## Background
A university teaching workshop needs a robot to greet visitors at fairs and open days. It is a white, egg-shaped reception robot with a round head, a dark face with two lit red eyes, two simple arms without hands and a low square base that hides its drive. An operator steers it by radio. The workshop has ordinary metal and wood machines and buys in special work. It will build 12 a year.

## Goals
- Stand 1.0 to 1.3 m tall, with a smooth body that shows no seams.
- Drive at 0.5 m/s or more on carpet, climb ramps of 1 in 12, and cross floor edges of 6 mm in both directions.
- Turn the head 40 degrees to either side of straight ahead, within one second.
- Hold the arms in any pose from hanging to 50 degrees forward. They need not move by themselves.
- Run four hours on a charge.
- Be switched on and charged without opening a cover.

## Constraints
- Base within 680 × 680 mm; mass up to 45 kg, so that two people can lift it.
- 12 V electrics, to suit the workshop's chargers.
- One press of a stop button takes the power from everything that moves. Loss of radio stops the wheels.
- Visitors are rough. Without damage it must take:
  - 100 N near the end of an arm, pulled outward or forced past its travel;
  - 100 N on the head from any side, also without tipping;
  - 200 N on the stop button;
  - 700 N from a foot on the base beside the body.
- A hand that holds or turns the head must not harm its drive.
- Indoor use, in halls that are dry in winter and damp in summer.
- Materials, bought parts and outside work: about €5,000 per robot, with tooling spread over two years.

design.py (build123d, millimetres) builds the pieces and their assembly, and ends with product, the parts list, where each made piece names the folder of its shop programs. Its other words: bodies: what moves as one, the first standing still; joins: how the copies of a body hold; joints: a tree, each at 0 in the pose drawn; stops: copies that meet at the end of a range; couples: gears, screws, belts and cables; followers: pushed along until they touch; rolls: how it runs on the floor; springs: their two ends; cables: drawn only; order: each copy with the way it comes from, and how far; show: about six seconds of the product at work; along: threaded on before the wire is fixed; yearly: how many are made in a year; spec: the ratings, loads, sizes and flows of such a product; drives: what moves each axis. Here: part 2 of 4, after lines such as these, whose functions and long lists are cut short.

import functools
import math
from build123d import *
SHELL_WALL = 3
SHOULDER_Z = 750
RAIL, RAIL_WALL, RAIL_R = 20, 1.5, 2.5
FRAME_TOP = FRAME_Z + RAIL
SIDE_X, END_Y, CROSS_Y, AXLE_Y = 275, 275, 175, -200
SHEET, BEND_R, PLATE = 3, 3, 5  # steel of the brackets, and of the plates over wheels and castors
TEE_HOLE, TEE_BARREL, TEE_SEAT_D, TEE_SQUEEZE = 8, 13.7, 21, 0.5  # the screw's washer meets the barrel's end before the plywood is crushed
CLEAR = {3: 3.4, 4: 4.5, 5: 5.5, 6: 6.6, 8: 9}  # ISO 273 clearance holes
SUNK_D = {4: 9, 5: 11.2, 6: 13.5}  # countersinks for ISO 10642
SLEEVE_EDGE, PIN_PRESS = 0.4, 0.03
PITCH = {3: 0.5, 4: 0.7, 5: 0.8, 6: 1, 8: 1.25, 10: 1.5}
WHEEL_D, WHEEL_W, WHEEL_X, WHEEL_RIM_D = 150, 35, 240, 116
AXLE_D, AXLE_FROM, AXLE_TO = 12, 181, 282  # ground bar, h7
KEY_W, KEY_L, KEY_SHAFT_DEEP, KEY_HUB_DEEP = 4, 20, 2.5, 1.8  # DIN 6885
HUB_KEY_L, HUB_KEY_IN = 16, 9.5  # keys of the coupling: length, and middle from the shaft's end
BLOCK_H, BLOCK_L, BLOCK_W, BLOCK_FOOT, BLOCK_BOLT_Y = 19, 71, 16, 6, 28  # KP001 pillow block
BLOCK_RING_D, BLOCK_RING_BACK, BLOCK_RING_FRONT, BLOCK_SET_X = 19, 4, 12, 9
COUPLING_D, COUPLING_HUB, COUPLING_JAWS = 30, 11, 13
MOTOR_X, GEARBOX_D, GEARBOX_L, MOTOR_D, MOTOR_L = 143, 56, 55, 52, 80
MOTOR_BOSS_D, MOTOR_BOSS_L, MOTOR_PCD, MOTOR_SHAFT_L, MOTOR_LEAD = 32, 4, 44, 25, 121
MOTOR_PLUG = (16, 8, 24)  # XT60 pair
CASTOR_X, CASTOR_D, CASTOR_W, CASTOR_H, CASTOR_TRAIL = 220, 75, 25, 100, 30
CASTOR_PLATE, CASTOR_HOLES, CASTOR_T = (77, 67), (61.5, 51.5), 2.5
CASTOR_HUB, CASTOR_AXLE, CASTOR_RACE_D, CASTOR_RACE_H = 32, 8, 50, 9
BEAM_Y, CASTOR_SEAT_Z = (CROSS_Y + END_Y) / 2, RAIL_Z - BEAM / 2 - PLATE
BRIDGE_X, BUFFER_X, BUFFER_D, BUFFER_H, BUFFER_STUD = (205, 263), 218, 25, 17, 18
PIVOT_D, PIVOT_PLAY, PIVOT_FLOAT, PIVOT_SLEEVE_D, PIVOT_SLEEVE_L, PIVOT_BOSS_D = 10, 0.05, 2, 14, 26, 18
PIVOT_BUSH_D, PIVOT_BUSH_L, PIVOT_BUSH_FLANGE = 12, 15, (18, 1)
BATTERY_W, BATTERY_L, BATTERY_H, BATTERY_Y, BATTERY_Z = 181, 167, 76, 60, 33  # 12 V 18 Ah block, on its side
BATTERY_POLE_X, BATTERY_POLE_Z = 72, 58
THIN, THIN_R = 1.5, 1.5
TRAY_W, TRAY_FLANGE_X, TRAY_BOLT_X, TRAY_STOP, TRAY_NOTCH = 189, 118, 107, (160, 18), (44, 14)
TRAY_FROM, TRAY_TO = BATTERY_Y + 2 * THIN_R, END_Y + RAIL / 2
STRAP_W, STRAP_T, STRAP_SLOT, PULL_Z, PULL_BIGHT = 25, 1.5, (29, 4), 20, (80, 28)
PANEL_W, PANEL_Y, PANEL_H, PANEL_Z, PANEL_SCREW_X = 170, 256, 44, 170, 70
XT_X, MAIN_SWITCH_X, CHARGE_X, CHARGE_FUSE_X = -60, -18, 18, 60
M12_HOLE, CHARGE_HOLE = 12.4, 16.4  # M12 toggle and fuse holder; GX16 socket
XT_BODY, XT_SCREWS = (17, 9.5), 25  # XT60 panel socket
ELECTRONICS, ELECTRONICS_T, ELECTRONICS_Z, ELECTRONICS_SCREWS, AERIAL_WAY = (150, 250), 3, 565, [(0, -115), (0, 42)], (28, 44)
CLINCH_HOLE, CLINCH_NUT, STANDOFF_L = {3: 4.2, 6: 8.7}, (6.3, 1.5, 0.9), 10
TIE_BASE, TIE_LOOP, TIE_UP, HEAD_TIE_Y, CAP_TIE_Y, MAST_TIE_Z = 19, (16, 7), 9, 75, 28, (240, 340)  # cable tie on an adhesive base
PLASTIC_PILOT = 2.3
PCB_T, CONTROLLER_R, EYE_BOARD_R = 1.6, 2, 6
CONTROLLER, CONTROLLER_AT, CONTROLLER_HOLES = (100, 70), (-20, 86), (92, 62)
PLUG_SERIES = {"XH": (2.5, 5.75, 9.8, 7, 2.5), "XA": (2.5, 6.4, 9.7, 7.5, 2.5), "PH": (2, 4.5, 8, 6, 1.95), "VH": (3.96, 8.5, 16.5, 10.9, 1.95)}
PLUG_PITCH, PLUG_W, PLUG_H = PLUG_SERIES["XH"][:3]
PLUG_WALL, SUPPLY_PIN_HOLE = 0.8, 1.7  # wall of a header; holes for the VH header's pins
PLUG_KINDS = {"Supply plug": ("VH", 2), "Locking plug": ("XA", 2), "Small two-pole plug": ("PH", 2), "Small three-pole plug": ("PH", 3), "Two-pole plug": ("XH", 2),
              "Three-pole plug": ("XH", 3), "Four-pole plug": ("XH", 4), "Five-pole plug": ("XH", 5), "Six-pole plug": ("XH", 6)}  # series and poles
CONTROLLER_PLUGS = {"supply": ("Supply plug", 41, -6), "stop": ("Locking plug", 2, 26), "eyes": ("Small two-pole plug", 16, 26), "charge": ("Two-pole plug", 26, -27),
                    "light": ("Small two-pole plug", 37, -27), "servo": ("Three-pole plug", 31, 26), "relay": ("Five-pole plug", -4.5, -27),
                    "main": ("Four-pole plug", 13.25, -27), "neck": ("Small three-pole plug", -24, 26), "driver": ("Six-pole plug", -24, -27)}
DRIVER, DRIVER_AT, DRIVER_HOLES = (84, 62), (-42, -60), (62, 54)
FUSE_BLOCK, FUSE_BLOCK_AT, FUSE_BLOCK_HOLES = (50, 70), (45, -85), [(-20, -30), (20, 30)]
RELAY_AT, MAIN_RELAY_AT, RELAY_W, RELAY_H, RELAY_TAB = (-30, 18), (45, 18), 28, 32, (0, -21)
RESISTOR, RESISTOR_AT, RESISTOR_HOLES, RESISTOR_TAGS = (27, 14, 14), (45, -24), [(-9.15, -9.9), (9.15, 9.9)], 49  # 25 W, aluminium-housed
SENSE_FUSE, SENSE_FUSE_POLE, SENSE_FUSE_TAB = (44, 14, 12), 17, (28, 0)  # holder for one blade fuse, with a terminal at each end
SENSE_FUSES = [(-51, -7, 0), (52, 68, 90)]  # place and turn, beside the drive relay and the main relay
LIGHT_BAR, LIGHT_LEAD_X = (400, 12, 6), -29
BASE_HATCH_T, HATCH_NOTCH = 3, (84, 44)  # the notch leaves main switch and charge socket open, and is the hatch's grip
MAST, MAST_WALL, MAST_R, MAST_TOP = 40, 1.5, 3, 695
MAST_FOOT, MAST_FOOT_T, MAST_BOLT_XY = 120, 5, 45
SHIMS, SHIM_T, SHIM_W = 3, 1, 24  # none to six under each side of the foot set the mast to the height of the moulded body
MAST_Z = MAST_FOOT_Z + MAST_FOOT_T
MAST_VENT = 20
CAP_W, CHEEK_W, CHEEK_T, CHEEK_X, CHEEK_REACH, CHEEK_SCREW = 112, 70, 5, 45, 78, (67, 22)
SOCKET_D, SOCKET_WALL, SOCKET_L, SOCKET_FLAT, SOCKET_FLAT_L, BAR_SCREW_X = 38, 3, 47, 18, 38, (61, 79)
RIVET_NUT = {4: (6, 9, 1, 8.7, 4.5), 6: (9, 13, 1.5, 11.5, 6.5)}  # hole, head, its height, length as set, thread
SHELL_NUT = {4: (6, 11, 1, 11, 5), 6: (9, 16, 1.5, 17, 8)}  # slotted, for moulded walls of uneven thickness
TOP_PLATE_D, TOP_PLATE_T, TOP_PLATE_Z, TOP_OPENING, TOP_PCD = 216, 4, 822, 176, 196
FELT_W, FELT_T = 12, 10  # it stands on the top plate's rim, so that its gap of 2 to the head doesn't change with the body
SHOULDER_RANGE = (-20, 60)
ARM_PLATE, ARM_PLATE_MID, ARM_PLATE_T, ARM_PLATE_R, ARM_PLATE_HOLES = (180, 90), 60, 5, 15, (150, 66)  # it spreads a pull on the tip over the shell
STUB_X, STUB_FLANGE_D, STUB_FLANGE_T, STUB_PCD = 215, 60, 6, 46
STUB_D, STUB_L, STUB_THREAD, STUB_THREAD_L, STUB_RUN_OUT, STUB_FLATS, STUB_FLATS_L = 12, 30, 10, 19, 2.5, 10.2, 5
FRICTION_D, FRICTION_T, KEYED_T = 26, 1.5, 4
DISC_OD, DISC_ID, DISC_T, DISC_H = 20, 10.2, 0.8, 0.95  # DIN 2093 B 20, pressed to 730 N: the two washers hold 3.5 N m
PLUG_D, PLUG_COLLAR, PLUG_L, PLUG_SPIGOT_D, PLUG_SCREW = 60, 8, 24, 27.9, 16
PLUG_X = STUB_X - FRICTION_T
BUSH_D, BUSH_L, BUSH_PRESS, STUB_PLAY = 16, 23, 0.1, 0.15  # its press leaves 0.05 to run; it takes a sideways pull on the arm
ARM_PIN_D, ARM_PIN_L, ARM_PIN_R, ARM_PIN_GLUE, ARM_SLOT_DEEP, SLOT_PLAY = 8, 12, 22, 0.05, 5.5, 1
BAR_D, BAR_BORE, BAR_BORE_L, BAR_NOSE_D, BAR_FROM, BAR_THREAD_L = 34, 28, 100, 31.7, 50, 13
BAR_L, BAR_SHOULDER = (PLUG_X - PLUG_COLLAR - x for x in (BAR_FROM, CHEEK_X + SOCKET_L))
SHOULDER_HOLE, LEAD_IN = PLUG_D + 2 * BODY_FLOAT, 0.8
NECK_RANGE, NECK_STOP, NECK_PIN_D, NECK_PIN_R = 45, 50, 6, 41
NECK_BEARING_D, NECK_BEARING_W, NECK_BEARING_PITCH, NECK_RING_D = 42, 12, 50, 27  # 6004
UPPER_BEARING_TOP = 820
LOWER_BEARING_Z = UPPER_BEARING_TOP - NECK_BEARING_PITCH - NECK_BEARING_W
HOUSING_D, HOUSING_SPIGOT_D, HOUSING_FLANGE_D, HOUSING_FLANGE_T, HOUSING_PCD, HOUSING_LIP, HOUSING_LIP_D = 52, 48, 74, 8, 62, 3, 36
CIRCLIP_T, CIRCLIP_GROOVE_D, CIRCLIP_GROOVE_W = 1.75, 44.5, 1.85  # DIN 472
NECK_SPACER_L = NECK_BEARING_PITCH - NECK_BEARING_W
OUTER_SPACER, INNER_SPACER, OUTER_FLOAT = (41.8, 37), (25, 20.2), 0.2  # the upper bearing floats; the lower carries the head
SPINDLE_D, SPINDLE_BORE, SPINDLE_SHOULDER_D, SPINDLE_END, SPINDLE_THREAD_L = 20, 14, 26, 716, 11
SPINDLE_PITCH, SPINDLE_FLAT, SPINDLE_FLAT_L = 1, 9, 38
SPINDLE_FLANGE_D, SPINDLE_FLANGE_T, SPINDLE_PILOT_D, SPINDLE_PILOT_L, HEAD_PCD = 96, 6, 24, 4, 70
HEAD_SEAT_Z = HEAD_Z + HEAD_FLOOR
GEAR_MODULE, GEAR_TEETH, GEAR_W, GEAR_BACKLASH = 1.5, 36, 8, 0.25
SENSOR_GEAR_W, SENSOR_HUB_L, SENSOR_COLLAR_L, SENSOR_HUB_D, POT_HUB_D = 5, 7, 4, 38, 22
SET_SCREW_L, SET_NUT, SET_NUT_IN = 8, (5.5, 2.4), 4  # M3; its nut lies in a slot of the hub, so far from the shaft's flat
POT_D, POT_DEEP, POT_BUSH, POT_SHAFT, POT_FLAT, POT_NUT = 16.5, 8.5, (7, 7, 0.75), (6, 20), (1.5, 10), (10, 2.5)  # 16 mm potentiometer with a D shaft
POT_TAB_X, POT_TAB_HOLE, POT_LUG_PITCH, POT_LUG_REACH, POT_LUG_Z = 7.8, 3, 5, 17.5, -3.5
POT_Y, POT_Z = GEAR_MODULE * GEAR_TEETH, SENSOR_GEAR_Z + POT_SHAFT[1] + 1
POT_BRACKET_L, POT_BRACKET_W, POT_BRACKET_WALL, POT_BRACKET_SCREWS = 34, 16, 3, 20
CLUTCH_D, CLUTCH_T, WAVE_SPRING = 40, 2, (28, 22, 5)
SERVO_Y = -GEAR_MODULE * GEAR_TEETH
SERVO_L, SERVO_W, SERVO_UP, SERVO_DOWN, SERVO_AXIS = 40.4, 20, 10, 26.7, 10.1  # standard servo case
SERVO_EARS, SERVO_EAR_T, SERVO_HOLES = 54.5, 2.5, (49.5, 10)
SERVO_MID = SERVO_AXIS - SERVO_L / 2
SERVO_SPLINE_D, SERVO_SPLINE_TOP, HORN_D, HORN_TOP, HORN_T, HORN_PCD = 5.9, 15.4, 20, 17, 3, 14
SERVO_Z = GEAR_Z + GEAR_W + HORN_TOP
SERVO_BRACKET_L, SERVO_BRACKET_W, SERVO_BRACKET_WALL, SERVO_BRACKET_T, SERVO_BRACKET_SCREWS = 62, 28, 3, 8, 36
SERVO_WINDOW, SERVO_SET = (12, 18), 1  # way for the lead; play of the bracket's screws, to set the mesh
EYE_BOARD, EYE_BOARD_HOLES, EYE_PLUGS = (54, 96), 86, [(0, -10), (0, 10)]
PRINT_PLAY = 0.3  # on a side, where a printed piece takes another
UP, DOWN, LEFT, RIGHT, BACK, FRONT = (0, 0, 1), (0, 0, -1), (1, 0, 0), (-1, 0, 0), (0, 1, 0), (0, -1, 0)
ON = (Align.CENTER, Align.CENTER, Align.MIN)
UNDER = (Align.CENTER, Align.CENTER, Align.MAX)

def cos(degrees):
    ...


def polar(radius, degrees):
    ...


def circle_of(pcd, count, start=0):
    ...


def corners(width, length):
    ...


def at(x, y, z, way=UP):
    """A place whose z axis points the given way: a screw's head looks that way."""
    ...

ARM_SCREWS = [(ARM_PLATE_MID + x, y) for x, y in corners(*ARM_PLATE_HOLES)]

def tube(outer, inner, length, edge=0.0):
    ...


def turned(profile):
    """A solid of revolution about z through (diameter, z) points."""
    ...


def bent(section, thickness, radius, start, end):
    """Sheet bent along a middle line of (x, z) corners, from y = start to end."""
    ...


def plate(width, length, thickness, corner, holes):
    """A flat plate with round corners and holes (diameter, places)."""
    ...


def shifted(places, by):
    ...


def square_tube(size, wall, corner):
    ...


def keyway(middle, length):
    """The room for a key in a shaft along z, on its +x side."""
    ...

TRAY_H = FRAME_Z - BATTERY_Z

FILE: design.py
TRAY_HALF = [((TRAY_W - THIN) / 2, -THIN / 2), ((TRAY_W - THIN) / 2, TRAY_H - THIN / 2), (TRAY_FLANGE_X, TRAY_H - THIN / 2)]
TRAY_SECTION = [(-x, z) for x, z in reversed(TRAY_HALF)] + TRAY_HALF
TRAY_BOLTS = [(side * TRAY_BOLT_X, y) for y in (CROSS_Y, END_Y) for side in (-1, 1)]
TRAY_STOP_SECTION = [(TRAY_FROM, -THIN / 2), (BATTERY_Y - THIN / 2, -THIN / 2), (BATTERY_Y - THIN / 2, TRAY_STOP[1])]
PANEL_SECTION = [(THIN / 2, END_Y + RAIL / 2 - PANEL_Y), (THIN / 2, THIN / 2), (PANEL_H, THIN / 2)]
PANEL_FOOT_Z = FRAME_TOP + RIVET_NUT[4][2]
PANEL_ROW = PANEL_Z - PANEL_FOOT_Z


def make_battery_tray():
    with BuildPart() as tray:
        add(bent(TRAY_SECTION, THIN, THIN_R, TRAY_FROM, TRAY_TO))
        add(bent(TRAY_STOP_SECTION, THIN, THIN_R, -TRAY_STOP[0] / 2, TRAY_STOP[0] / 2), rotation=(0, 0, 90))  # the battery seats against this tab
        with BuildSketch(Plane.YZ):  # way for the axle beam
            with Locations((BEAM_Y, TRAY_H)):
                RectangleRounded(TRAY_NOTCH[0], 2 * TRAY_NOTCH[1], 2 * THIN)
        extrude(amount=TRAY_FLANGE_X, both=True, mode=Mode.SUBTRACT)
        with Locations(*TRAY_BOLTS):
            Hole(CLEAR[6] / 2)
        with BuildSketch():
            with Locations((0, BATTERY_Y + BATTERY_L + STRAP_SLOT[1] / 2)):
                SlotCenterToCenter(STRAP_SLOT[0] - 2, STRAP_SLOT[1])
        extrude(amount=-THIN, mode=Mode.SUBTRACT)
    return tray.part


def panel_cutouts():
    with BuildSketch() as cutouts:
        with Locations((PANEL_ROW, MAIN_SWITCH_X), (PANEL_ROW, CHARGE_FUSE_X)):
            Circle(M12_HOLE / 2)
        with Locations((PANEL_ROW, CHARGE_X)):
            Circle(CHARGE_HOLE / 2)
        with Locations((PANEL_ROW, XT_X)):
            RectangleRounded(XT_BODY[1] + 0.5, XT_BODY[0] + 0.5, 1)
    return cutouts.sketch


def make_switch_panel():
    with BuildPart() as panel:
        add(bent(PANEL_SECTION, THIN, THIN_R, -PANEL_W / 2, PANEL_W / 2))
        with BuildSketch():
            add(panel_cutouts())
            with Locations((PANEL_ROW, XT_X - XT_SCREWS / 2), (PANEL_ROW, XT_X + XT_SCREWS / 2)):
                Circle(CLEAR[3] / 2)
        extrude(amount=THIN, mode=Mode.SUBTRACT)
        with Locations(*[at(0, side * PANEL_SCREW_X, END_Y - PANEL_Y, LEFT) for side in (-1, 1)]):
            Hole(CLEAR[4] / 2)
    return panel.part


def on_sense_fuse(n, along):
    """A point on the middle line of a sense fuse's holder, on top of its terminals."""
    x, y, turn = SENSE_FUSES[n]
    return *shifted([polar(along, turn)], (x, y))[0], SENSE_FUSE[2]


BOARD_SEAT = STANDOFF_L - ELECTRONICS_T
STANDOFFS = shifted(corners(*CONTROLLER_HOLES), CONTROLLER_AT) + shifted(corners(*reversed(DRIVER_HOLES)), DRIVER_AT)
# Screws of what lies flat on the panel: places, and the thickness that they clamp
UNIT_SCREWS = [(shifted(FUSE_BLOCK_HOLES, FUSE_BLOCK_AT), 3), (shifted([(RELAY_TAB[1], 0)], RELAY_AT), 2), (shifted([(-RELAY_TAB[1], 0)], MAIN_RELAY_AT), 2),
               (shifted(RESISTOR_HOLES, RESISTOR_AT), 2), ([on_sense_fuse(n, SENSE_FUSE_TAB[0])[:2] for n in (0, 1)], 2)]
UNIT_NUTS = [place for places, _ in UNIT_SCREWS for place in places]


def make_electronics_panel():
    with BuildPart() as panel:
        add(plate(*ELECTRONICS, ELECTRONICS_T, 5, [(CLEAR[6], ELECTRONICS_SCREWS), (CLINCH_HOLE[3], STANDOFFS + UNIT_NUTS)]))
        with BuildSketch():  # no metal lies behind the radio's aerial
            with Locations((-ELECTRONICS[0] / 2, CONTROLLER_AT[1])):
                RectangleRounded(2 * AERIAL_WAY[0], AERIAL_WAY[1], 5)
        extrude(amount=ELECTRONICS_T, mode=Mode.SUBTRACT)
    return panel.part


def make_controller_board():
    supply_pins = shifted([(side * PLUG_SERIES["VH"][0] / 2, 0) for side in (-1, 1)], CONTROLLER_PLUGS["supply"][1:])
    return plate(*CONTROLLER, PCB_T, CONTROLLER_R, [(3.2, corners(*CONTROLLER_HOLES)), (SUPPLY_PIN_HOLE, supply_pins)])


def make_eye_board():
    return plate(*EYE_BOARD, PCB_T, EYE_BOARD_R, [(3.2, [(0, -EYE_BOARD_HOLES / 2), (0, EYE_BOARD_HOLES / 2)])])


# ======== Mast ========
MAST_L = MAST_TOP - MAST_Z
MAST_BOLTS = corners(2 * MAST_BOLT_XY, 2 * MAST_BOLT_XY)
CHEEK_Z = MAST_TOP + SHEET
CHEEK_H = TOP_PLATE_Z - CHEEK_Z
CHEEK_SECTION = [(0, CHEEK_T / 2), (CHEEK_H - CHEEK_T / 2, CHEEK_T / 2), (CHEEK_H - CHEEK_T / 2, CHEEK_REACH - CHEEK_X)]
SOCKET_HOLE = SOCKET_D + 0.4
SOCKET_SCREWS = [x - CHEEK_X for x in BAR_SCREW_X]
CHEEK_SCREWS = corners(2 * CHEEK_SCREW[0], 2 * CHEEK_SCREW[1])
MAST_NUTS = [(0, MAST / 2, ELECTRONICS_Z + up - MAST_Z) for _, up in ELECTRONICS_SCREWS]


def make_mast_foot():
    return plate(MAST_FOOT, MAST_FOOT, MAST_FOOT_T, 8, [(CLEAR[8], MAST_BOLTS), (MAST_VENT, [(0, 0)])])


def make_mast_shim():
    return plate(SHIM_W, MAST_FOOT, SHIM_T, 3, [(CLEAR[8], [(0, -MAST_BOLT_XY), (0, MAST_BOLT_XY)])])


def make_mast_tube():
    with BuildPart() as mast:
        with BuildSketch():
            add(square_tube(MAST, MAST_WALL, MAST_R))
        extrude(amount=MAST_L)
        with Locations(*[at(*place, BACK) for place in MAST_NUTS]):
            Hole(RIVET_NUT[6][0] / 2, 2 * MAST_WALL)
    return mast.part


def make_mast_cap():
    return plate(CAP_W, CHEEK_W + 10, SHEET, 5, [])


def make_mast_cheek():
    with BuildPart() as cheek:
        add(bent(CHEEK_SECTION, CHEEK_T, CHEEK_T, -CHEEK_W / 2, CHEEK_W / 2))
        with Locations((SHOULDER_Z - CHEEK_Z, 0)):
            Hole(SOCKET_HOLE / 2)
        with Locations(*[at(0, side * CHEEK_SCREW[1], CHEEK_SCREW[0] - CHEEK_X, LEFT) for side in (-1, 1)]):
            Hole(5 / 2)  # tapped M5
    return cheek.part


def make_shoulder_socket():
    with BuildPart() as socket:
        add(tube(SOCKET_D, SOCKET_D - 2 * SOCKET_WALL, SOCKET_L))
        chamfer(socket.edges().group_by(Axis.Z)[-1].sort_by(SortBy.RADIUS)[0], LEAD_IN)
        with Locations((0, -SOCKET_FLAT, SOCKET_L)):  # seat of the two screws that draw the bar against this wall
            Box(SOCKET_D, SOCKET_D, SOCKET_FLAT_L, align=(Align.CENTER, Align.MAX, Align.MAX), mode=Mode.SUBTRACT)
        with Locations(*[at(0, -SOCKET_FLAT, z, FRONT) for z in SOCKET_SCREWS]):
            Hole(CLEAR[6] / 2, 2 * SOCKET_WALL)
    return socket.part


# ======== Shoulder. Its pieces lie along z, toward the mast, with x downward ========
ARM_PIN_ANGLE = sum(SHOULDER_RANGE) / 2
ARM_SLOT_HALF = (SHOULDER_RANGE[1] - SHOULDER_RANGE[0]) / 2 - math.degrees(SLOT_PLAY / 2 / ARM_PIN_R)
ARM_PINS = [polar(ARM_PIN_R, side * ARM_PIN_ANGLE) for side in (-1, 1)]  # one serves the left arm, one the right
STUB_END = STUB_L + STUB_THREAD_L
STUB_PROFILE = [(0, -STUB_FLANGE_T), (STUB_FLANGE_D - 1, -STUB_FLANGE_T), (STUB_FLANGE_D, 0.5 - STUB_FLANGE_T), (STUB_FLANGE_D, 0),
                (STUB_D - STUB_PLAY, 0), (STUB_D - STUB_PLAY, STUB_L - 0.5), (STUB_D - STUB_PLAY - 1, STUB_L), (STUB_THREAD, STUB_L),
                (STUB_THREAD, STUB_END - 1), (STUB_THREAD - 2, STUB_END), (0, STUB_END)]
PLUG_PROFILE = [(BUSH_D + 1, 0), (PLUG_D - 1, 0), (PLUG_D, 0.5), (PLUG_D, PLUG_COLLAR), (PLUG_SPIGOT_D, PLUG_COLLAR),
                (PLUG_SPIGOT_D, PLUG_L - 0.5), (PLUG_SPIGOT_D - 1, PLUG_L), (BUSH_D, PLUG_L), (BUSH_D, 0.5)]
BAR_PROFILE = [(BAR_BORE + 1, 0), (BAR_D - 1, 0), (BAR_D, 0.5), (BAR_D, BAR_SHOULDER), (BAR_NOSE_D, BAR_SHOULDER), (BAR_NOSE_D, BAR_L - LEAD_IN),
               (BAR_NOSE_D - 2 * LEAD_IN, BAR_L), (0, BAR_L), (0, BAR_BORE_L), (BAR_BORE, BAR_BORE_L), (BAR_BORE, 0.5)]
BAR_SCREWS = [PLUG_X - PLUG_COLLAR - x for x in BAR_SCREW_X]
STUB_SCREWS = circle_of(STUB_PCD, 4, 45)
PLUG_WAYS = [LEFT, BACK, RIGHT, FRONT]


def arm_plate_outline():
    with BuildSketch() as outline:
        with Locations((ARM_PLATE_MID, 0)):
            RectangleRounded(*ARM_PLATE, ARM_PLATE_R)
    return outline.sketch


def make_arm_plate():
    with BuildPart() as arm_plate:
        extrude(arm_plate_outline(), ARM_PLATE_T, dir=UP)
        for d, places in ((4, [at(x, y, ARM_PLATE_T) for x, y in ARM_SCREWS]), (5, [at(x, y, 0, DOWN) for x, y in STUB_SCREWS])):
            with Locations(*places):
                CounterSinkHole(CLEAR[d] / 2, SUNK_D[d] / 2, ARM_PLATE_T, 90)
    return arm_plate.part


def make_stub_shaft():
    with BuildPart() as shaft:
        add(turned(STUB_PROFILE))
        with Locations((0, 0, STUB_L)):  # two flats for the keyed washer
            with PolarLocations(STUB_FLATS / 2, 2):
                Box(STUB_D, STUB_D, STUB_FLATS_L, align=(Align.MIN, Align.CENTER, Align.MAX), mode=Mode.SUBTRACT)
        with Locations(*STUB_SCREWS):
            Hole(5 / 2, STUB_FLANGE_T)  # tapped M5
        with Locations(*ARM_PINS):
            Hole((ARM_PIN_D + ARM_PIN_GLUE) / 2, STUB_FLANGE_T)
    return shaft.part


def arc_slot(radius, middle, half, pin):
    with BuildSketch() as slot:
        SlotArc(CenterArc((0, 0), radius, middle - half, 2 * half, mode=Mode.PRIVATE), pin + SLOT_PLAY)
    return slot.sketch


def make_shoulder_plug():
    with BuildPart() as plug:
        add(turned(PLUG_PROFILE))
        with BuildSketch():
            add(arc_slot(ARM_PIN_R, 0, ARM_SLOT_HALF, ARM_PIN_D))
        extrude(amount=ARM_SLOT_DEEP, mode=Mode.SUBTRACT)
        with Locations(*[at(0, 0, PLUG_SCREW, way) for way in PLUG_WAYS[:2]]):
            Hole(4 / 2)  # tapped M4
    return plug.part


def make_shoulder_bush():
    return tube(BUSH_D + BUSH_PRESS, STUB_D, BUSH_L, SLEEVE_EDGE)


def make_shoulder_bar():
    """Bored at the outer end for the friction stack, and solid where it is screwed in its socket."""
    with BuildPart() as bar:
        add(turned(BAR_PROFILE))
        with Locations(*[at(0, 0, PLUG_SCREW - PLUG_COLLAR, way) for way in PLUG_WAYS[:2]]):
            Hole(CLEAR[4] / 2)
        with Locations(*[at(0, -BAR_NOSE_D / 2, z, FRONT) for z in BAR_SCREWS]):
            Hole(6 / 2, BAR_THREAD_L)  # tapped M6
            Hole((6 - PITCH[6]) / 2, 2 * BAR_NOSE_D)
    return bar.part


def make_friction_washer():
    return tube(FRICTION_D, STUB_D + 0.3, FRICTION_T)


def make_keyed_washer():
    with BuildPart() as washer:
        with BuildSketch():
            Circle(FRICTION_D / 2)
            add(Circle(STUB_D / 2 + 0.05, mode=Mode.PRIVATE) & Rectangle(STUB_FLATS + 0.25, FRICTION_D, mode=Mode.PRIVATE), mode=Mode.SUBTRACT)
        extrude(amount=KEYED_T)
    return washer.part


# ======== Neck ========
HOUSING_Z = LOWER_BEARING_Z - HOUSING_LIP
HOUSING_TOP = TOP_PLATE_Z + TOP_PLATE_T
HOUSING_SCREWS = circle_of(HOUSING_PCD, 4, 45)
HOUSING_PROFILE = [(d, z - TOP_PLATE_Z) for d, z in [
    (HOUSING_LIP_D, HOUSING_Z), (HOUSING_D - 1, HOUSING_Z), (HOUSING_D, HOUSING_Z + 0.5), (HOUSING_D, TOP_PLATE_Z - HOUSING_FLANGE_T),
    (HOUSING_FLANGE_D, TOP_PLATE_Z - HOUSING_FLANGE_T), (HOUSING_FLANGE_D, TOP_PLATE_Z), (HOUSING_SPIGOT_D, TOP_PLATE_Z),
    (HOUSING_SPIGOT_D, HOUSING_TOP - 0.5), (HOUSING_SPIGOT_D - 1, HOUSING_TOP), (NECK_BEARING_D + 1, HOUSING_TOP), (NECK_BEARING_D, HOUSING_TOP - 0.5),
    (NECK_BEARING_D, LOWER_BEARING_Z), (HOUSING_LIP_D, LOWER_BEARING_Z)]]
SPINDLE_PROFILE = [(d, z - HEAD_SEAT_Z) for d, z in [
    (SPINDLE_BORE + 2 * LEAD_IN, SPINDLE_END), (SPINDLE_D - 1.6, SPINDLE_END), (SPINDLE_D, SPINDLE_END + 0.8), (SPINDLE_D, UPPER_BEARING_TOP),
    (SPINDLE_SHOULDER_D, UPPER_BEARING_TOP), (SPINDLE_SHOULDER_D, HEAD_SEAT_Z - SPINDLE_FLANGE_T), (SPINDLE_FLANGE_D, HEAD_SEAT_Z - SPINDLE_FLANGE_T),
    (SPINDLE_FLANGE_D, HEAD_SEAT_Z), (SPINDLE_PILOT_D, HEAD_SEAT_Z), (SPINDLE_PILOT_D, HEAD_SEAT_Z + SPINDLE_PILOT_L - 0.5),
    (SPINDLE_PILOT_D - 1, HEAD_SEAT_Z + SPINDLE_PILOT_L), (SPINDLE_BORE + 2 * LEAD_IN, HEAD_SEAT_Z + SPINDLE_PILOT_L),
    (SPINDLE_BORE, HEAD_SEAT_Z + SPINDLE_PILOT_L - LEAD_IN), (SPINDLE_BORE, SPINDLE_END + LEAD_IN)]]
NECK_SLOT_HALF = NECK_STOP - math.degrees(SLOT_PLAY / 2 / NECK_PIN_R)
BRACKET_SCREWS = [(SERVO_MID + side * SERVO_BRACKET_SCREWS / 2, 0) for side in (-1, 1)]
SERVO_SCREWS = shifted(corners(*SERVO_HOLES), (SERVO_MID, 0))
SERVO_BRACKET_H = TOP_PLATE_Z - SERVO_Z
POT_BRACKET_H = TOP_PLATE_Z - POT_Z
POT_SCREWS = [(side * POT_BRACKET_SCREWS / 2, 0) for side in (-1, 1)]
BRACKET_INSERTS = shifted(BRACKET_SCREWS, (0, SERVO_Y)) + shifted(POT_SCREWS, (0, POT_Y))
SET_SCREW_Z = SENSOR_GEAR_W + SENSOR_HUB_L / 2


def make_top_plate():
    with BuildPart() as top:
        with BuildSketch():
            Circle(TOP_PLATE_D / 2)
            add(arc_slot(NECK_PIN_R, 90, NECK_SLOT_HALF, NECK_PIN_D), mode=Mode.SUBTRACT)
        extrude(amount=TOP_PLATE_T)
        Hole(HOUSING_SPIGOT_D / 2 + 0.2)
        for d, places in ((CLINCH_HOLE[6], circle_of(TOP_PCD, 4, 45)), (CLEAR[5], CHEEK_SCREWS + HOUSING_SCREWS), (4 + SERVO_SET, BRACKET_INSERTS)):
            with Locations(*places):
                Hole(d / 2)
    return top.part


def make_neck_housing():
    with BuildPart() as housing:
        add(turned(HOUSING_PROFILE))
        with Locations((0, 0, UPPER_BEARING_TOP - TOP_PLATE_Z)):
            Cylinder(CIRCLIP_GROOVE_D / 2, CIRCLIP_GROOVE_W, align=ON, mode=Mode.SUBTRACT)
        with Locations(*HOUSING_SCREWS):
            Hole(5 / 2)  # tapped M5
    return housing.part


def make_neck_spindle():
    with BuildPart() as spindle:
        add(turned(SPINDLE_PROFILE))
        with Locations((SPINDLE_FLAT, 0, SPINDLE_END - HEAD_SEAT_Z)):  # flat for the clutch washers and the sensor gear's screw
            Box(SPINDLE_D, SPINDLE_D, SPINDLE_FLAT_L, align=(Align.MIN, Align.CENTER, Align.MIN), mode=Mode.SUBTRACT)
        with Locations(*circle_of(HEAD_PCD, 4, 45)):
            Hole(5 / 2)  # tapped M5
        with Locations((0, NECK_PIN_R)):
            Hole((NECK_PIN_D - PIN_PRESS) / 2)
    return spindle.part


def make_outer_spacer():
    return tube(*OUTER_SPACER, NECK_SPACER_L - OUTER_FLOAT, SLEEVE_EDGE)


def make_inner_spacer():
    return tube(*INNER_SPACER, NECK_SPACER_L, SLEEVE_EDGE)


def gear_outline():
    """Involute teeth of 20 degrees, with one tooth on +x."""
    pitch_r = GEAR_MODULE * GEAR_TEETH / 2
    base_r, tip_r, root_r = pitch_r * cos(20), pitch_r + GEAR_MODULE, pitch_r - 1.25 * GEAR_MODULE

    def involute(r):
        pressure = math.acos(min(1, base_r / r))
        return math.degrees(math.tan(pressure) - pressure)

    half = 90 / GEAR_TEETH - math.degrees(GEAR_BACKLASH / 4 / pitch_r) + involute(pitch_r)
    radii = [root_r + (tip_r - root_r) * k / 5 for k in range(6)]
    with BuildSketch() as outline:
        with BuildLine():
            for tooth in range(GEAR_TEETH):
                middle, following = (360 * k / GEAR_TEETH for k in (tooth, tooth + 1))
                rising = Spline(*[polar(r, middle - half + involute(r)) for r in radii])
                falling = Spline(*[polar(r, middle + half - involute(r)) for r in radii])
                Line(rising @ 1, falling @ 1)
                Line(falling @ 0, polar(root_r, following - half))
        make_face()
    return outline.sketch


def d_hole(d, flat):
    with BuildSketch() as hole:
        Circle(d / 2)
        split(bisect_by=Plane.YZ.offset(flat), keep=Keep.BOTTOM)
    return hole.sketch


def make_clutch_washer():
    with BuildPart() as washer:
        with BuildSketch():
            Circle(CLUTCH_D / 2)
            add(d_hole(SPINDLE_D + PRINT_PLAY, SPINDLE_FLAT + PRINT_PLAY / 2), mode=Mode.SUBTRACT)
        extrude(amount=CLUTCH_T)
    return washer.part


def make_neck_gear():
    """Its bore is round: the clutch washers carry its torque."""
    with BuildPart() as gear:
        extrude(gear_outline(), GEAR_W, dir=UP)
        Hole((SPINDLE_D + PRINT_PLAY) / 2)
        chamfer(gear.edges().filter_by(GeomType.CIRCLE), SLEEVE_EDGE)
    return gear.part


def make_servo_gear():
    with BuildPart() as gear:
        extrude(gear_outline(), GEAR_W, dir=UP)
        Hole(7 / 2)  # way to the horn's screw
        with Locations(*circle_of(HORN_PCD, 4)):
            Hole(CLEAR[3] / 2)
    return gear.part

def hub_gear(hub_d, shaft_d, flat):
    """A narrow gear with a hub; a set screw in a captive nut bears on its shaft's flat, at +x."""
    with BuildPart() as gear:
        extrude(gear_outline(), SENSOR_GEAR_W, dir=UP)
        Cylinder(hub_d / 2, SENSOR_GEAR_W + SENSOR_HUB_L, align=ON)
        Hole((shaft_d + PRINT_PLAY) / 2)
        chamfer(gear.edges().filter_by(GeomType.CIRCLE), SLEEVE_EDGE)
        with Locations(at(0, 0, SET_SCREW_Z, LEFT)):
            Cylinder(CLEAR[3] / 2, hub_d, align=ON, mode=Mode.SUBTRACT)
        with Locations((flat + SET_NUT_IN + SET_NUT[1], 0, SENSOR_GEAR_W)):
            Box(SET_NUT[1] + PRINT_PLAY, SET_NUT[0] + PRINT_PLAY, SENSOR_HUB_L, align=(Align.MAX, Align.CENTER, Align.MIN), mode=Mode.SUBTRACT)
    return gear.part


def make_sensor_gear():
    """Its collar bears on the lower bearing's inner ring, and its face backs the clutch."""
    with BuildPart() as gear:
        add(hub_gear(SENSOR_HUB_D, SPINDLE_D, SPINDLE_FLAT))
        with Locations((0, 0, SENSOR_GEAR_W + SENSOR_HUB_L - SLEEVE_EDGE)):
            add(tube(INNER_SPACER[0], SPINDLE_D + PRINT_PLAY, SENSOR_COLLAR_L + SLEEVE_EDGE))
        chamfer(gear.edges().group_by(Axis.Z)[-1], SLEEVE_EDGE)
    return gear.part


def make_potentiometer_gear():
    return hub_gear(POT_HUB_D, POT_SHAFT[0], POT_FLAT[0])


def make_potentiometer_bracket():
    """A frame under the top plate. The potentiometer stands on its floor, with the shaft down."""
    with BuildPart() as bracket:
        with Locations((0, 0, -POT_BRACKET_WALL)):
            Box(POT_BRACKET_L, POT_BRACKET_W, POT_BRACKET_H + POT_BRACKET_WALL, align=ON)
        Box(POT_BRACKET_L - 2 * POT_BRACKET_WALL, POT_BRACKET_W, POT_BRACKET_H - SERVO_BRACKET_T, align=ON, mode=Mode.SUBTRACT)
        fillet(bracket.edges().filter_by(Axis.Y), POT_BRACKET_WALL / 2)
        Hole(POT_BUSH[0] / 2 + PRINT_PLAY, POT_BRACKET_WALL)
        with Locations((POT_TAB_X, 0)):
            Hole(POT_TAB_HOLE / 2, POT_BRACKET_WALL)
        with Locations(*[(x, y, POT_BRACKET_H) for x, y in POT_SCREWS]):
            Hole(5 / 2, SERVO_BRACKET_T)  # heat-set inserts M4
    return bracket.part


def make_servo_bracket():
    """A box, stiff enough to keep the gears in mesh. The servo slides in from the front with its lead on, and hangs in the floor with its output down."""
    with BuildPart() as bracket:
        with Locations((SERVO_MID, 0)):
            Box(SERVO_BRACKET_L, SERVO_BRACKET_W, SERVO_BRACKET_H, align=ON)
            fillet(bracket.edges().filter_by(Axis.Z), SERVO_BRACKET_WALL)
            forward = (Align.CENTER, Align.MAX, Align.MIN)
            with Locations((0, SERVO_BRACKET_W / 2 - SERVO_BRACKET_WALL, SERVO_BRACKET_T)):
                Box(SERVO_BRACKET_L - 2 * SERVO_BRACKET_WALL, SERVO_BRACKET_W, SERVO_BRACKET_H - 2 * SERVO_BRACKET_T, align=forward, mode=Mode.SUBTRACT)
            with Locations((0, SERVO_W / 2 + PRINT_PLAY)):
                Box(SERVO_L + 2 * PRINT_PLAY, SERVO_BRACKET_W, SERVO_BRACKET_T, align=forward, mode=Mode.SUBTRACT)
        with BuildSketch(Plane.YZ):
            with Locations((0, SERVO_DOWN - 4)):
                SlotOverall(*reversed(SERVO_WINDOW), rotation=90)
        extrude(amount=SERVO_BRACKET_L, mode=Mode.SUBTRACT)
        with Locations(*SERVO_SCREWS):
            Hole(PLASTIC_PILOT / 2, SERVO_BRACKET_T)
        with Locations(*[(x, y, SERVO_BRACKET_H) for x, y in BRACKET_SCREWS]):
            Hole(5 / 2, SERVO_BRACKET_T)  # heat-set inserts M4
    return bracket.part


def make_felt_ring():
    return tube(TOP_PLATE_D, TOP_PLATE_D - 2 * FELT_W, FELT_T)


# ======== Bought parts ========
HEADS = {  # across, high, key
    "ISO4762": {3: (5.5, 3, 2.5), 4: (7, 4, 3), 5: (8.5, 5, 4), 6: (10, 6, 5), 8: (13, 8, 6)},
    "ISO7380": {3: (5.7, 1.65, 2), 4: (7.6, 2.2, 2.5), 5: (9.5, 2.75, 3), 6: (10.5, 3.3, 4)},
    "ISO10642": {4: (8.96, 2.48, 2.5), 5: (11.2, 3.1, 3), 6: (13.44, 3.72, 4)},
    "ISO4017": {8: (13, 5.3, 0)},
    "ISO4026": {3: (3, 0, 1.5), 4: (4, 0, 2)},
    "TAPPING": {2.9: (5.5, 2.4, 2)},
}
LOCK_NUTS = {3: (5.5, 2.4, 4), 6: (10, 5.2, 7), 8: (13, 6.8, 9.2), 10: (16, 8.4, 11.4)}  # ISO 10511: across flats, hexagon, height


def hexagon(across_flats, height):
    with BuildPart() as prism:
        with BuildSketch():
            RegularPolygon(across_flats / 2, 6, major_radius=False)
        extrude(amount=height)
    return prism.part


@functools.cache
def make_screw(standard, d, length):
    across, high, key = HEADS[standard][d]
    top = 0 if standard == "ISO10642" else high
    head = {"ISO4762": [(across, 0), (across, high - 0.4), (across - 0.8, high)], "ISO10642": [(across, 0)], "ISO4026": [], "ISO4017": []}.get(
        standard, [(across, 0), (across, 0.2 * high), (0.8 * across, 0.65 * high), (0.45 * across, high)])
    with BuildPart() as screw:
        add(turned([(0, -length), (0.8 * d, -length), (d, 0.1 * d - length), (d, -high if standard == "ISO10642" else 0), *head,
                    (0, 0 if standard == "ISO4017" else top)]))
        if key:
            with Locations((0, 0, top - 0.6 * key)):
                add(hexagon(key, key), mode=Mode.SUBTRACT)
        else:
            add(hexagon(across, high))
    return screw.part


@functools.cache
def make_lock_nut(d):
    across, flats, height = LOCK_NUTS[d]
    with BuildPart() as nut:
        add(hexagon(across, flats))
        with Locations((0, 0, flats)):
            Cone(0.47 * across, 0.4 * across, height - flats, align=ON)
        Hole(d / 2)
    return nut.part


def make_panel_nut(d, across_flats, height):
    with BuildPart() as nut:
        add(hexagon(across_flats, height))
        Hole(d / 2)
    return nut.part


def make_pin(d, length, edge=0.3):
    return turned([(0, 0), (d - 2 * edge, 0), (d, edge), (d, length - edge), (d - 2 * edge, length), (0, length)])


def rivet_nut_form(d, sizes, grip, collar):
    """As set: the neck has folded behind the wall."""
    hole, head, head_t, length, thread = sizes
    body, behind = hole - 0.1, -grip - 0.005 * collar
    return turned([(d, -length), (body, -length), (body, behind - 1.2), (collar, behind - 1.2), (collar, behind), (body, behind), (body, 0), (head, 0),
                   (head, head_t / 2), (0.8 * head, head_t), (1.18 * d, head_t), (1.18 * d, thread - length), (d, thread - length)])


@functools.cache
def make_rivet_nut(d, grip):
    return rivet_nut_form(d, RIVET_NUT[d], grip, 1.35 * RIVET_NUT[d][0])


@functools.cache
def make_shell_nut(d):  # its four legs are drawn as one collar
    return rivet_nut_form(d, SHELL_NUT[d], SHELL_WALL, 2 * SHELL_NUT[d][0])


def make_tee_nut():  # without its four prongs
    return turned([(6, -TEE_BARREL), (TEE_HOLE, -TEE_BARREL), (TEE_HOLE, 0), (19, 0), (19, 1.3), (6, 1.3)])


def make_clinch_nut():
    body, high, shank = CLINCH_NUT
    return turned([(3, -shank), (CLINCH_HOLE[3], -shank), (CLINCH_HOLE[3], 0), (body, 0), (body, high), (3, high)])


def make_insert():
    return turned([(4, -6), (5, -6), (5, 0), (4, 0)])


def make_open_ring(outer, inner, thickness, gap):
    with BuildPart() as ring:
        add(tube(outer, inner, thickness))
        Box(outer, gap, thickness, align=(Align.MIN, Align.CENTER, Align.MIN), mode=Mode.SUBTRACT)
    return ring.part


def make_disc_spring():
    return turned([(DISC_OD, 0), (DISC_OD, DISC_T), (DISC_ID, DISC_H), (DISC_ID, DISC_H - DISC_T)])


def make_pivot_bush():
    (flange, flange_t), outer = PIVOT_BUSH_FLANGE, PIVOT_BUSH_D + PIN_PRESS
    end = flange_t - PIVOT_BUSH_L
    return turned([(PIVOT_D, end), (outer - 0.6, end), (outer, end + LEAD_IN), (outer, 0), (flange, 0), (flange, flange_t), (PIVOT_D, flange_t)])


def make_axle_buffer():
    with BuildPart() as buffer:
        Cylinder(BUFFER_D / 2, BUFFER_H, align=UNDER)
        Cylinder(6 / 2, BUFFER_STUD, align=ON)
    return buffer.part


def make_shaft_nut():
    with BuildPart() as nut:  # of size KM4, without its locking insert
        add(tube(32, SPINDLE_D, 6, 0.4))
        with PolarLocations(16, 4):
            Box(4, 4, 6, align=ON, mode=Mode.SUBTRACT)
    return nut.part


def make_key(length):
    with BuildPart() as key:
        with BuildSketch():
            SlotOverall(length, KEY_W)
        extrude(amount=KEY_W)
    return key.part


def make_wheel():
    with BuildPart() as wheel:
        half = [(AXLE_D, WHEEL_W / 2), (32, WHEEL_W / 2), (36, 3), (WHEEL_RIM_D - 12, 3), (WHEEL_RIM_D - 8, WHEEL_W / 2), (WHEEL_RIM_D, WHEEL_W / 2)]
        add(turned([(d, -z) for d, z in half] + half[::-1]))
        with PolarLocations(35, 6):
            Hole(11)
        Box(AXLE_D / 2 + KEY_HUB_DEEP, KEY_W, WHEEL_W, align=(Align.MIN, Align.CENTER, Align.CENTER), mode=Mode.SUBTRACT)
    return wheel.part


def make_tyre():
    with BuildPart() as tyre:
        Cylinder(WHEEL_D / 2, WHEEL_W)
        fillet(tyre.edges().filter_by(GeomType.CIRCLE), 7)
        Hole(WHEEL_RIM_D / 2)
    return tyre.part


def make_pillow_block():
    """The shaft runs along z, the foot looks toward +x."""
    with BuildPart() as block:
        Cylinder(BLOCK_H - 0.5, BLOCK_W - 4)
        Box(BLOCK_H, 2 * BLOCK_H - 6, BLOCK_W - 4, align=(Align.MIN, Align.CENTER, Align.CENTER))
        with Locations((BLOCK_H - BLOCK_FOOT / 2, 0)):
            Box(BLOCK_FOOT, BLOCK_L, BLOCK_W)
        with Locations(*[at(BLOCK_H, side * BLOCK_BOLT_Y, 0, LEFT) for side in (-1, 1)]):
            Hole(3.5)
        Hole(BLOCK_RING_D / 2 + 0.05)
    return block.part


def make_pillow_ring():
    with BuildPart() as ring:
        with Locations((0, 0, -BLOCK_RING_BACK)):
            add(tube(BLOCK_RING_D, AXLE_D, BLOCK_RING_BACK + BLOCK_RING_FRONT))
        with Locations(at(0, 0, BLOCK_SET_X, RIGHT)):
            Cylinder(2, BLOCK_RING_D, align=ON, mode=Mode.SUBTRACT)
    return ring.part


def coupling_sectors(start, width):
    with BuildSketch() as sectors:
        for middle in (start, start + 180):
            Polygon((0, 0), polar(COUPLING_D, middle - width / 2), polar(COUPLING_D, middle + width / 2), align=None)
        Circle(COUPLING_D / 2, mode=Mode.INTERSECT)
        Circle(AXLE_D / 2 + 0.5, mode=Mode.SUBTRACT)
    return sectors.sketch


def make_coupling_hub():
    with BuildPart() as hub:
        add(tube(COUPLING_D, AXLE_D, COUPLING_HUB))
        with BuildSketch(Plane.XY.offset(COUPLING_HUB)):
            add(coupling_sectors(45, 50))
        extrude(amount=COUPLING_JAWS - 1)
        Box(AXLE_D / 2 + KEY_HUB_DEEP, KEY_W, COUPLING_HUB, align=(Align.MIN, Align.CENTER, Align.MIN), mode=Mode.SUBTRACT)
        with Locations(at(AXLE_D / 2 + KEY_HUB_DEEP, 0, COUPLING_HUB / 2, LEFT)):
            Cylinder(2, COUPLING_D, align=ON, mode=Mode.SUBTRACT)
    return hub.part


def make_coupling_spider():
    with BuildPart() as spider:
        with BuildSketch():
            Circle(COUPLING_D / 2)
            add(coupling_sectors(45, 50), mode=Mode.SUBTRACT)
            add(coupling_sectors(135, 50), mode=Mode.SUBTRACT)
        extrude(amount=COUPLING_JAWS - 1)
    return spider.part


def make_gearmotor():
    with BuildPart() as motor:
        back = -GEARBOX_L - MOTOR_L
        add(turned([(0, back), (MOTOR_D - 4, back), (MOTOR_D, back + 2), (MOTOR_D, -GEARBOX_L), (GEARBOX_D, -GEARBOX_L), (GEARBOX_D, 0),
                    (MOTOR_BOSS_D, 0), (MOTOR_BOSS_D, MOTOR_BOSS_L), (AXLE_D + 0.1, MOTOR_BOSS_L), (AXLE_D + 0.1, -20), (0, -20)]))
        with Locations(*circle_of(MOTOR_PCD, 4, 45)):
            Hole(5 / 2, 10)
        with Locations(at(0, 0, -MOTOR_LEAD, BACK)):  # lead outlet
            Cylinder(5, MOTOR_D / 2 + 5, align=ON)
    return motor.part


def make_gearmotor_shaft():
    with BuildPart() as shaft:
        with Locations((0, 0, -19.9)):
            add(make_pin(AXLE_D, MOTOR_SHAFT_L + 19.9, 0.5))
        add(keyway(MOTOR_SHAFT_L - HUB_KEY_IN, HUB_KEY_L), mode=Mode.SUBTRACT)
    return shaft.part


CASTOR_CROWN = -CASTOR_T - CASTOR_RACE_H
CASTOR_AXLE_Z = CASTOR_D / 2 - CASTOR_H


def make_castor_plate():
    """The plate's top lies on z = 0; the wheel trails toward +y."""
    with BuildPart() as top:
        with Locations((0, 0, -CASTOR_T)):
            add(plate(*CASTOR_PLATE, CASTOR_T, 6, [(8.2, corners(*CASTOR_HOLES))]))
        rivet = CASTOR_CROWN - CASTOR_T - 0.2
        add(turned([(0, rivet - 2.4), (10, rivet - 2.4), (15, rivet), (10, rivet), (10, CASTOR_CROWN + 4.7), (CASTOR_RACE_D - 4, CASTOR_CROWN + 4.7),
                    (CASTOR_RACE_D - 14, -CASTOR_T), (0, -CASTOR_T)]))
    return top.part


def make_castor_fork():
    with BuildPart() as fork:
        with BuildSketch(Plane.YZ):
            with Locations((CASTOR_TRAIL, CASTOR_AXLE_Z)):
                Circle(1.3 * CASTOR_AXLE)
            with Locations((0, CASTOR_CROWN - CASTOR_RACE_H / 2)):
                Rectangle(CASTOR_RACE_D, CASTOR_RACE_H)
            make_hull()
        extrude(amount=CASTOR_HUB / 2 + CASTOR_T, both=True)
        with Locations((0, 0, CASTOR_CROWN - CASTOR_T)):
            Box(CASTOR_HUB, 2 * CASTOR_H, CASTOR_H, align=UNDER, mode=Mode.SUBTRACT)
        with Locations((0, 0, CASTOR_CROWN)):
            Cone(CASTOR_RACE_D / 2, CASTOR_RACE_D / 2 - 2, CASTOR_RACE_H / 2, align=ON)
        Cylinder(5.1, 4 * CASTOR_RACE_H, mode=Mode.SUBTRACT)
        for way in (LEFT, RIGHT):  # axle bolt and nut
            with Locations(at(0, CASTOR_TRAIL, CASTOR_AXLE_Z, way)):
                Cylinder(CASTOR_AXLE / 2, CASTOR_HUB / 2 + CASTOR_T, align=ON)
                with Locations((0, 0, CASTOR_HUB / 2 + CASTOR_T)):
                    add(hexagon(13, 5))
    return fork.part


def make_castor_wheel():
    with BuildPart() as wheel:
        Cylinder(CASTOR_D / 2, CASTOR_W)
        fillet(wheel.edges().filter_by(GeomType.CIRCLE), 4)
        for side in (-1, 1):
            with Locations((0, 0, side * CASTOR_W / 2)):
                Cylinder(CASTOR_D / 3, 0.6 * CASTOR_W, mode=Mode.SUBTRACT)
        Cylinder(9, CASTOR_HUB - 0.4)
        Hole(CASTOR_AXLE / 2 + 0.1)
    return wheel.part


POLE_D, POLE_H, BOOT_BORE, LUG_T, LUG_L, FUSE_HOLDER = 14, 4, 13.6, 1, 20, (28, 14, 30)


def make_battery():
    with BuildPart() as battery:
        Box(BATTERY_W, BATTERY_L, BATTERY_H, align=(Align.CENTER, Align.MIN, Align.MIN))
        fillet(battery.edges(), 3)
        with Locations(*[at(side * BATTERY_POLE_X, BATTERY_L + POLE_H, BATTERY_POLE_Z, BACK) for side in (-1, 1)]):
            Cylinder(POLE_D / 2, POLE_H, align=UNDER)
            Hole(5 / 2, 12)
    return battery.part


def make_main_fuse():
    with BuildPart() as holder:
        Box(*FUSE_HOLDER, align=ON)
        fillet(holder.edges().filter_by(Axis.Z), 3)
    return holder.part


def make_pole_boot():
    with BuildPart() as boot:
        add(turned([(BOOT_BORE, -POLE_H), (POLE_D + 4, -POLE_H), (POLE_D + 4, 5), (POLE_D + 1, 6.5), (0, 6.5), (0, 4.5), (BOOT_BORE, 4.5)]))
        Box(POLE_D, 10.4, 2 * LUG_T, align=(Align.MIN, Align.CENTER, Align.MIN), mode=Mode.SUBTRACT)
    return boot.part


def make_ring_lug():
    with BuildPart() as lug:
        with BuildSketch():
            SlotCenterPoint((4, 0), (0, 0), 10)
            Circle(5.3 / 2, mode=Mode.SUBTRACT)
        extrude(amount=LUG_T)
        with Locations(at(LUG_L, 0, 3.5, LEFT)):
            Cylinder(3.5, LUG_L / 2, align=UNDER)
    return lug.part


def make_battery_strap():
    with BuildPart() as strap:
        with BuildSketch(Plane.YZ):
            with Locations(((BATTERY_L - THIN) / 2, (BATTERY_H - THIN) / 2)):
                RectangleRounded(BATTERY_L + THIN + 2 * STRAP_T, BATTERY_H + THIN + 2 * STRAP_T, STRAP_T)
                Rectangle(BATTERY_L + THIN, BATTERY_H + THIN, mode=Mode.SUBTRACT)
        extrude(amount=STRAP_W / 2, both=True)
    return strap.part


def make_battery_loop():
    """Webbing round the battery, with a bight toward the hatch to pull it out by."""
    half = [(BATTERY_W / 2, 0), (BATTERY_W / 2, BATTERY_L), (PULL_BIGHT[0] / 2, BATTERY_L + PULL_BIGHT[1])]
    outline = half + [(-x, y) for x, y in reversed(half)]
    with BuildPart() as loop:
        with BuildSketch():
            Polygon(*outline, align=None)
            offset(amount=STRAP_T)
            Polygon(*outline, align=None, mode=Mode.SUBTRACT)
        extrude(amount=STRAP_W)
    return loop.part


def make_motor_plug():
    with BuildPart() as plug:
        Box(*MOTOR_PLUG, align=(Align.CENTER, Align.MIN, Align.CENTER))
        chamfer(plug.edges().filter_by(Axis.Z).group_by(Axis.X)[-1], 2)
    return plug.part


XT_FLANGE_T, XT_BACK, XT_PLUG, XT_PLUG_OUT, XT_GRIP = 3, 12, (15, 7.5), 18, 0.04


def make_battery_socket():
    with BuildPart() as socket:
        add(plate(XT_SCREWS + 8, 16, XT_FLANGE_T, 3, [(CLEAR[3], [(-XT_SCREWS / 2, 0), (XT_SCREWS / 2, 0)])]))
        with BuildSketch():
            RectangleRounded(*XT_BODY, 1)
        extrude(amount=-XT_BACK)
        with Locations((0, 0, -5)):
            Box(*XT_PLUG, XT_PLUG_OUT, align=ON, mode=Mode.SUBTRACT)
    return socket.part


def make_battery_plug():
    with BuildPart() as plug:
        with Locations((0, 0, -5)):
            Box(XT_PLUG[0] + XT_GRIP, XT_PLUG[1] + XT_GRIP, XT_PLUG_OUT + 5, align=ON)
    return plug.part


SWITCH_DEEP, SWITCH_PIVOT, SWITCH_THROW = 26, 9, 24


def make_main_switch():
    with BuildPart() as switch:
        with Locations((0, 0, -THIN)):
            Box(30, 18, SWITCH_DEEP - 6, align=UNDER)
            Cylinder(6, THIN + 10, align=ON)
            with Locations((-8, 0), (8, 0)):
                Box(6, 6, SWITCH_DEEP - THIN, align=UNDER)
        with Locations((0, 0, 10)):
            Hole(4.05, 6)
    return switch.part


def make_switch_lever():
    with BuildPart() as lever:
        Sphere(4)
        Cone(1.6, 2.4, 17, align=ON)
    return lever.part


CHARGE_DEEP = 12


def make_charge_socket():
    with BuildPart() as socket:
        add(turned([(0, -CHARGE_DEEP), (10, -CHARGE_DEEP), (10, -7.5), (16, -7.5), (16, -2.5), (19, -2.5), (19, 0), (16, 0), (16, 11.5), (13, 11.5), (13, 9), (0, 9)]))
        with PolarLocations(3.8, 3):  # sunk contacts, as they are live
            Cylinder(1, 9, align=ON, mode=Mode.SUBTRACT)
    return socket.part


CHARGE_FUSE_DEEP = 26


def make_charge_fuse():
    return turned([(0, -CHARGE_FUSE_DEEP), (10, -CHARGE_FUSE_DEEP), (10, -10), (12, -10), (12, 0), (15, 0), (15, 3), (12, 3), (12, 11), (0, 11)])


def make_cable_tie():
    """The leads run along y."""
    with BuildPart() as tie:
        add(plate(TIE_BASE, TIE_BASE, 2, 2, []))
        Box(8, 8, TIE_UP - TIE_LOOP[1] / 2 - 0.5, align=ON)
        with BuildSketch(Plane.XZ):
            with Locations((0, TIE_UP)):
                SlotOverall(TIE_LOOP[0] + 2, TIE_LOOP[1] + 2)
                SlotOverall(*TIE_LOOP, mode=Mode.SUBTRACT)
        extrude(amount=1.8, both=True)
    return tie.part


STOP_DEEP, STOP_TRAVEL = 47, 5


def make_stop_body():
    return turned([(0, -17), (22, -17), (22, 0), (29.5, 0), (29.5, 11), (18.2, 11), (18.2, -5), (0, -5)])


def make_stop_head():
    with BuildPart() as head:
        add(turned([(0, 0), (18, 0), (18, 20), (34, 20), (40, 26), (40, 39), (0, 39)]))
        fillet(head.edges().sort_by(Axis.Z)[-1], 6)
    return head.part


def make_stop_contacts():
    with BuildPart() as block:
        with Locations((0, 0, -13)):
            Box(30, 38, 8, align=UNDER)
            Box(10, 38, STOP_DEEP - 13, align=UNDER)
            Hole(11, 4)
    return block.part


LATCH_DEEP = 12


def make_latch_housing():
    return turned([(12.1, -LATCH_DEEP), (19, -LATCH_DEEP), (19, 0), (26, 0), (24, 3.5), (15.1, 3.5), (15.1, 0), (12.1, 0)])


def make_latch_spindle():
    with BuildPart() as spindle:
        add(turned([(0, -LATCH_DEEP - 0.1), (12, -LATCH_DEEP - 0.1), (12, 0.1), (15, 0.1), (15, 3.5), (0, 3.5)]))
        Box(8, 8, LATCH_DEEP + 2.1, align=UNDER)
        with Locations((0, 0, -LATCH_DEEP - 2.1)):
            Cylinder(5 / 2, 10, align=ON, mode=Mode.SUBTRACT)
        with Locations((0, 0, 3.5)):
            Box(15, 2, 2, align=UNDER, mode=Mode.SUBTRACT)  # coin slot
    return spindle.part


def make_latch_cam():
    with BuildPart() as cam:
        low, high = -LATCH_DEEP - 1.1, -2 * BASE_HATCH_T - 1
        add(bent([(-8, low), (13, low), (17, high), (28, high)], 2, 1, -7, 7))
        chamfer([edge for edge in cam.edges().group_by(Axis.Z)[-1] if abs(edge.center().Y) > 6], 1)  # lead-in behind the frame
        Box(8, 8, 4 * LATCH_DEEP, mode=Mode.SUBTRACT)
    return cam.part


DRIVER_TERMINAL_H, DRIVER_HEADER = 13, (-22, 26)


def make_motor_driver():
    with BuildPart() as driver:
        add(plate(*DRIVER, PCB_T, 2, [(3.2, corners(*DRIVER_HOLES))]))
        for side in (-1, 1):  # screw terminals for the motors and the supply
            with Locations((side * (DRIVER[0] / 2 - 5), 0)):
                Box(10, 40, DRIVER_TERMINAL_H, align=ON)
        Box(44, 30, 5, align=ON)  # heat sink
        with GridLocations(6, 0, 8, 1):
            Box(2, 30, 20, align=ON)
        with Locations(DRIVER_HEADER):
            Box(10, PLUG_W, PCB_T + PLUG_H, align=ON)
        with Locations((8, 23), (8, -23)):
            Cylinder(5, 18, align=ON)
    return driver.part


FUSE_BLOCK_H, FUSE_TERMINAL_H = 30, 22


def make_fuse_block():
    with BuildPart() as block:
        add(plate(*FUSE_BLOCK, 3, 3, [(CLEAR[3], FUSE_BLOCK_HOLES)]))
        Box(FUSE_BLOCK[0], FUSE_BLOCK[1] - 22, FUSE_BLOCK_H, align=ON)
        with Locations((-3, FUSE_BLOCK[1] / 4), (3, -FUSE_BLOCK[1] / 4)):  # terminals
            Box(34, FUSE_BLOCK[1] / 2, FUSE_TERMINAL_H, align=ON)
        with GridLocations(0, 11, 1, 4):  # blade fuses
            Box(19, 5, FUSE_BLOCK_H + 6, align=ON)
    return block.part


def make_relay():
    with BuildPart() as relay:
        Box(RELAY_W, RELAY_W, RELAY_H, align=ON)
        with BuildSketch():
            SlotCenterPoint((0, RELAY_TAB[1] / 2), RELAY_TAB, 12)
            with Locations(RELAY_TAB):
                Circle(CLEAR[3] / 2, mode=Mode.SUBTRACT)
        extrude(amount=2)
    return relay.part


def make_sense_fuse():
    with BuildPart() as holder:
        Box(*SENSE_FUSE, align=ON)
        Box(19, 5, SENSE_FUSE[2] + 12, align=ON)  # blade fuse
        with BuildSketch():
            SlotCenterPoint((SENSE_FUSE[0] / 2, 0), SENSE_FUSE_TAB, 10)
            with Locations(SENSE_FUSE_TAB):
                Circle(CLEAR[3] / 2, mode=Mode.SUBTRACT)
        extrude(amount=2)
    return holder.part


def make_brake_resistor():
    length, width, height = RESISTOR
    with BuildPart() as resistor:
        Box(length, width, height, align=ON)
        for x, y in RESISTOR_HOLES:  # ears
            with Locations((x, y)):
                Box(length - 2 * abs(x), 8, 2, align=ON)
                Hole(CLEAR[3] / 2, 2)
        with Locations((0, 0, height / 2)):  # solder tags
            Box(RESISTOR_TAGS, 4, 2)
    return resistor.part


def make_board_plug(kind):
    series, poles = PLUG_KINDS[kind]
    pitch, width, height, header, end = PLUG_SERIES[series]
    length = (poles - 1) * pitch + 2 * end
    with BuildPart() as plug:
        Box(length, width, header, align=ON)
        Box(length - 2 * PLUG_WALL, width - 2 * PLUG_WALL, height, align=ON)
    return plug.part


def make_light_bar():
    with BuildPart() as bar:
        Box(*LIGHT_BAR, align=ON)
        fillet(bar.edges().filter_by(Axis.X).group_by(Axis.Z)[-1], 4)
    return bar.part


SERVO_COLLAR = SERVO_UP + 1.6


def make_servo_case():
    with BuildPart() as case:
        with Locations((SERVO_MID, 0, -SERVO_DOWN)):
            Box(SERVO_L, SERVO_W, SERVO_UP + SERVO_DOWN, align=ON)
        with Locations((SERVO_MID, 0)):
            add(plate(SERVO_EARS, SERVO_W, SERVO_EAR_T, 1.6, [(4.4, corners(*SERVO_HOLES))]))
        Cylinder(6.5, SERVO_COLLAR, align=ON)
        with Locations((0, 0, SERVO_COLLAR)):
            Hole(SERVO_SPLINE_D / 2 + 0.05, 6)
    return case.part


def make_servo_output():
    with BuildPart() as output:
        with Locations((0, 0, SERVO_SPLINE_TOP)):
            Cylinder(SERVO_SPLINE_D / 2, SERVO_SPLINE_TOP - SERVO_COLLAR + 5.9, align=UNDER)
            Hole(3 / 2, 6)
    return output.part


def make_servo_horn():
    with BuildPart() as horn:
        add(turned([(SERVO_SPLINE_D, SERVO_COLLAR + 0.5), (9, SERVO_COLLAR + 0.5), (9, HORN_TOP - HORN_T), (HORN_D, HORN_TOP - HORN_T), (HORN_D, HORN_TOP),
                    (3.2, HORN_TOP), (3.2, SERVO_SPLINE_TOP), (SERVO_SPLINE_D, SERVO_SPLINE_TOP)]))
        with Locations(*circle_of(HORN_PCD, 4)):
            Hole(3 / 2)
    return horn.part
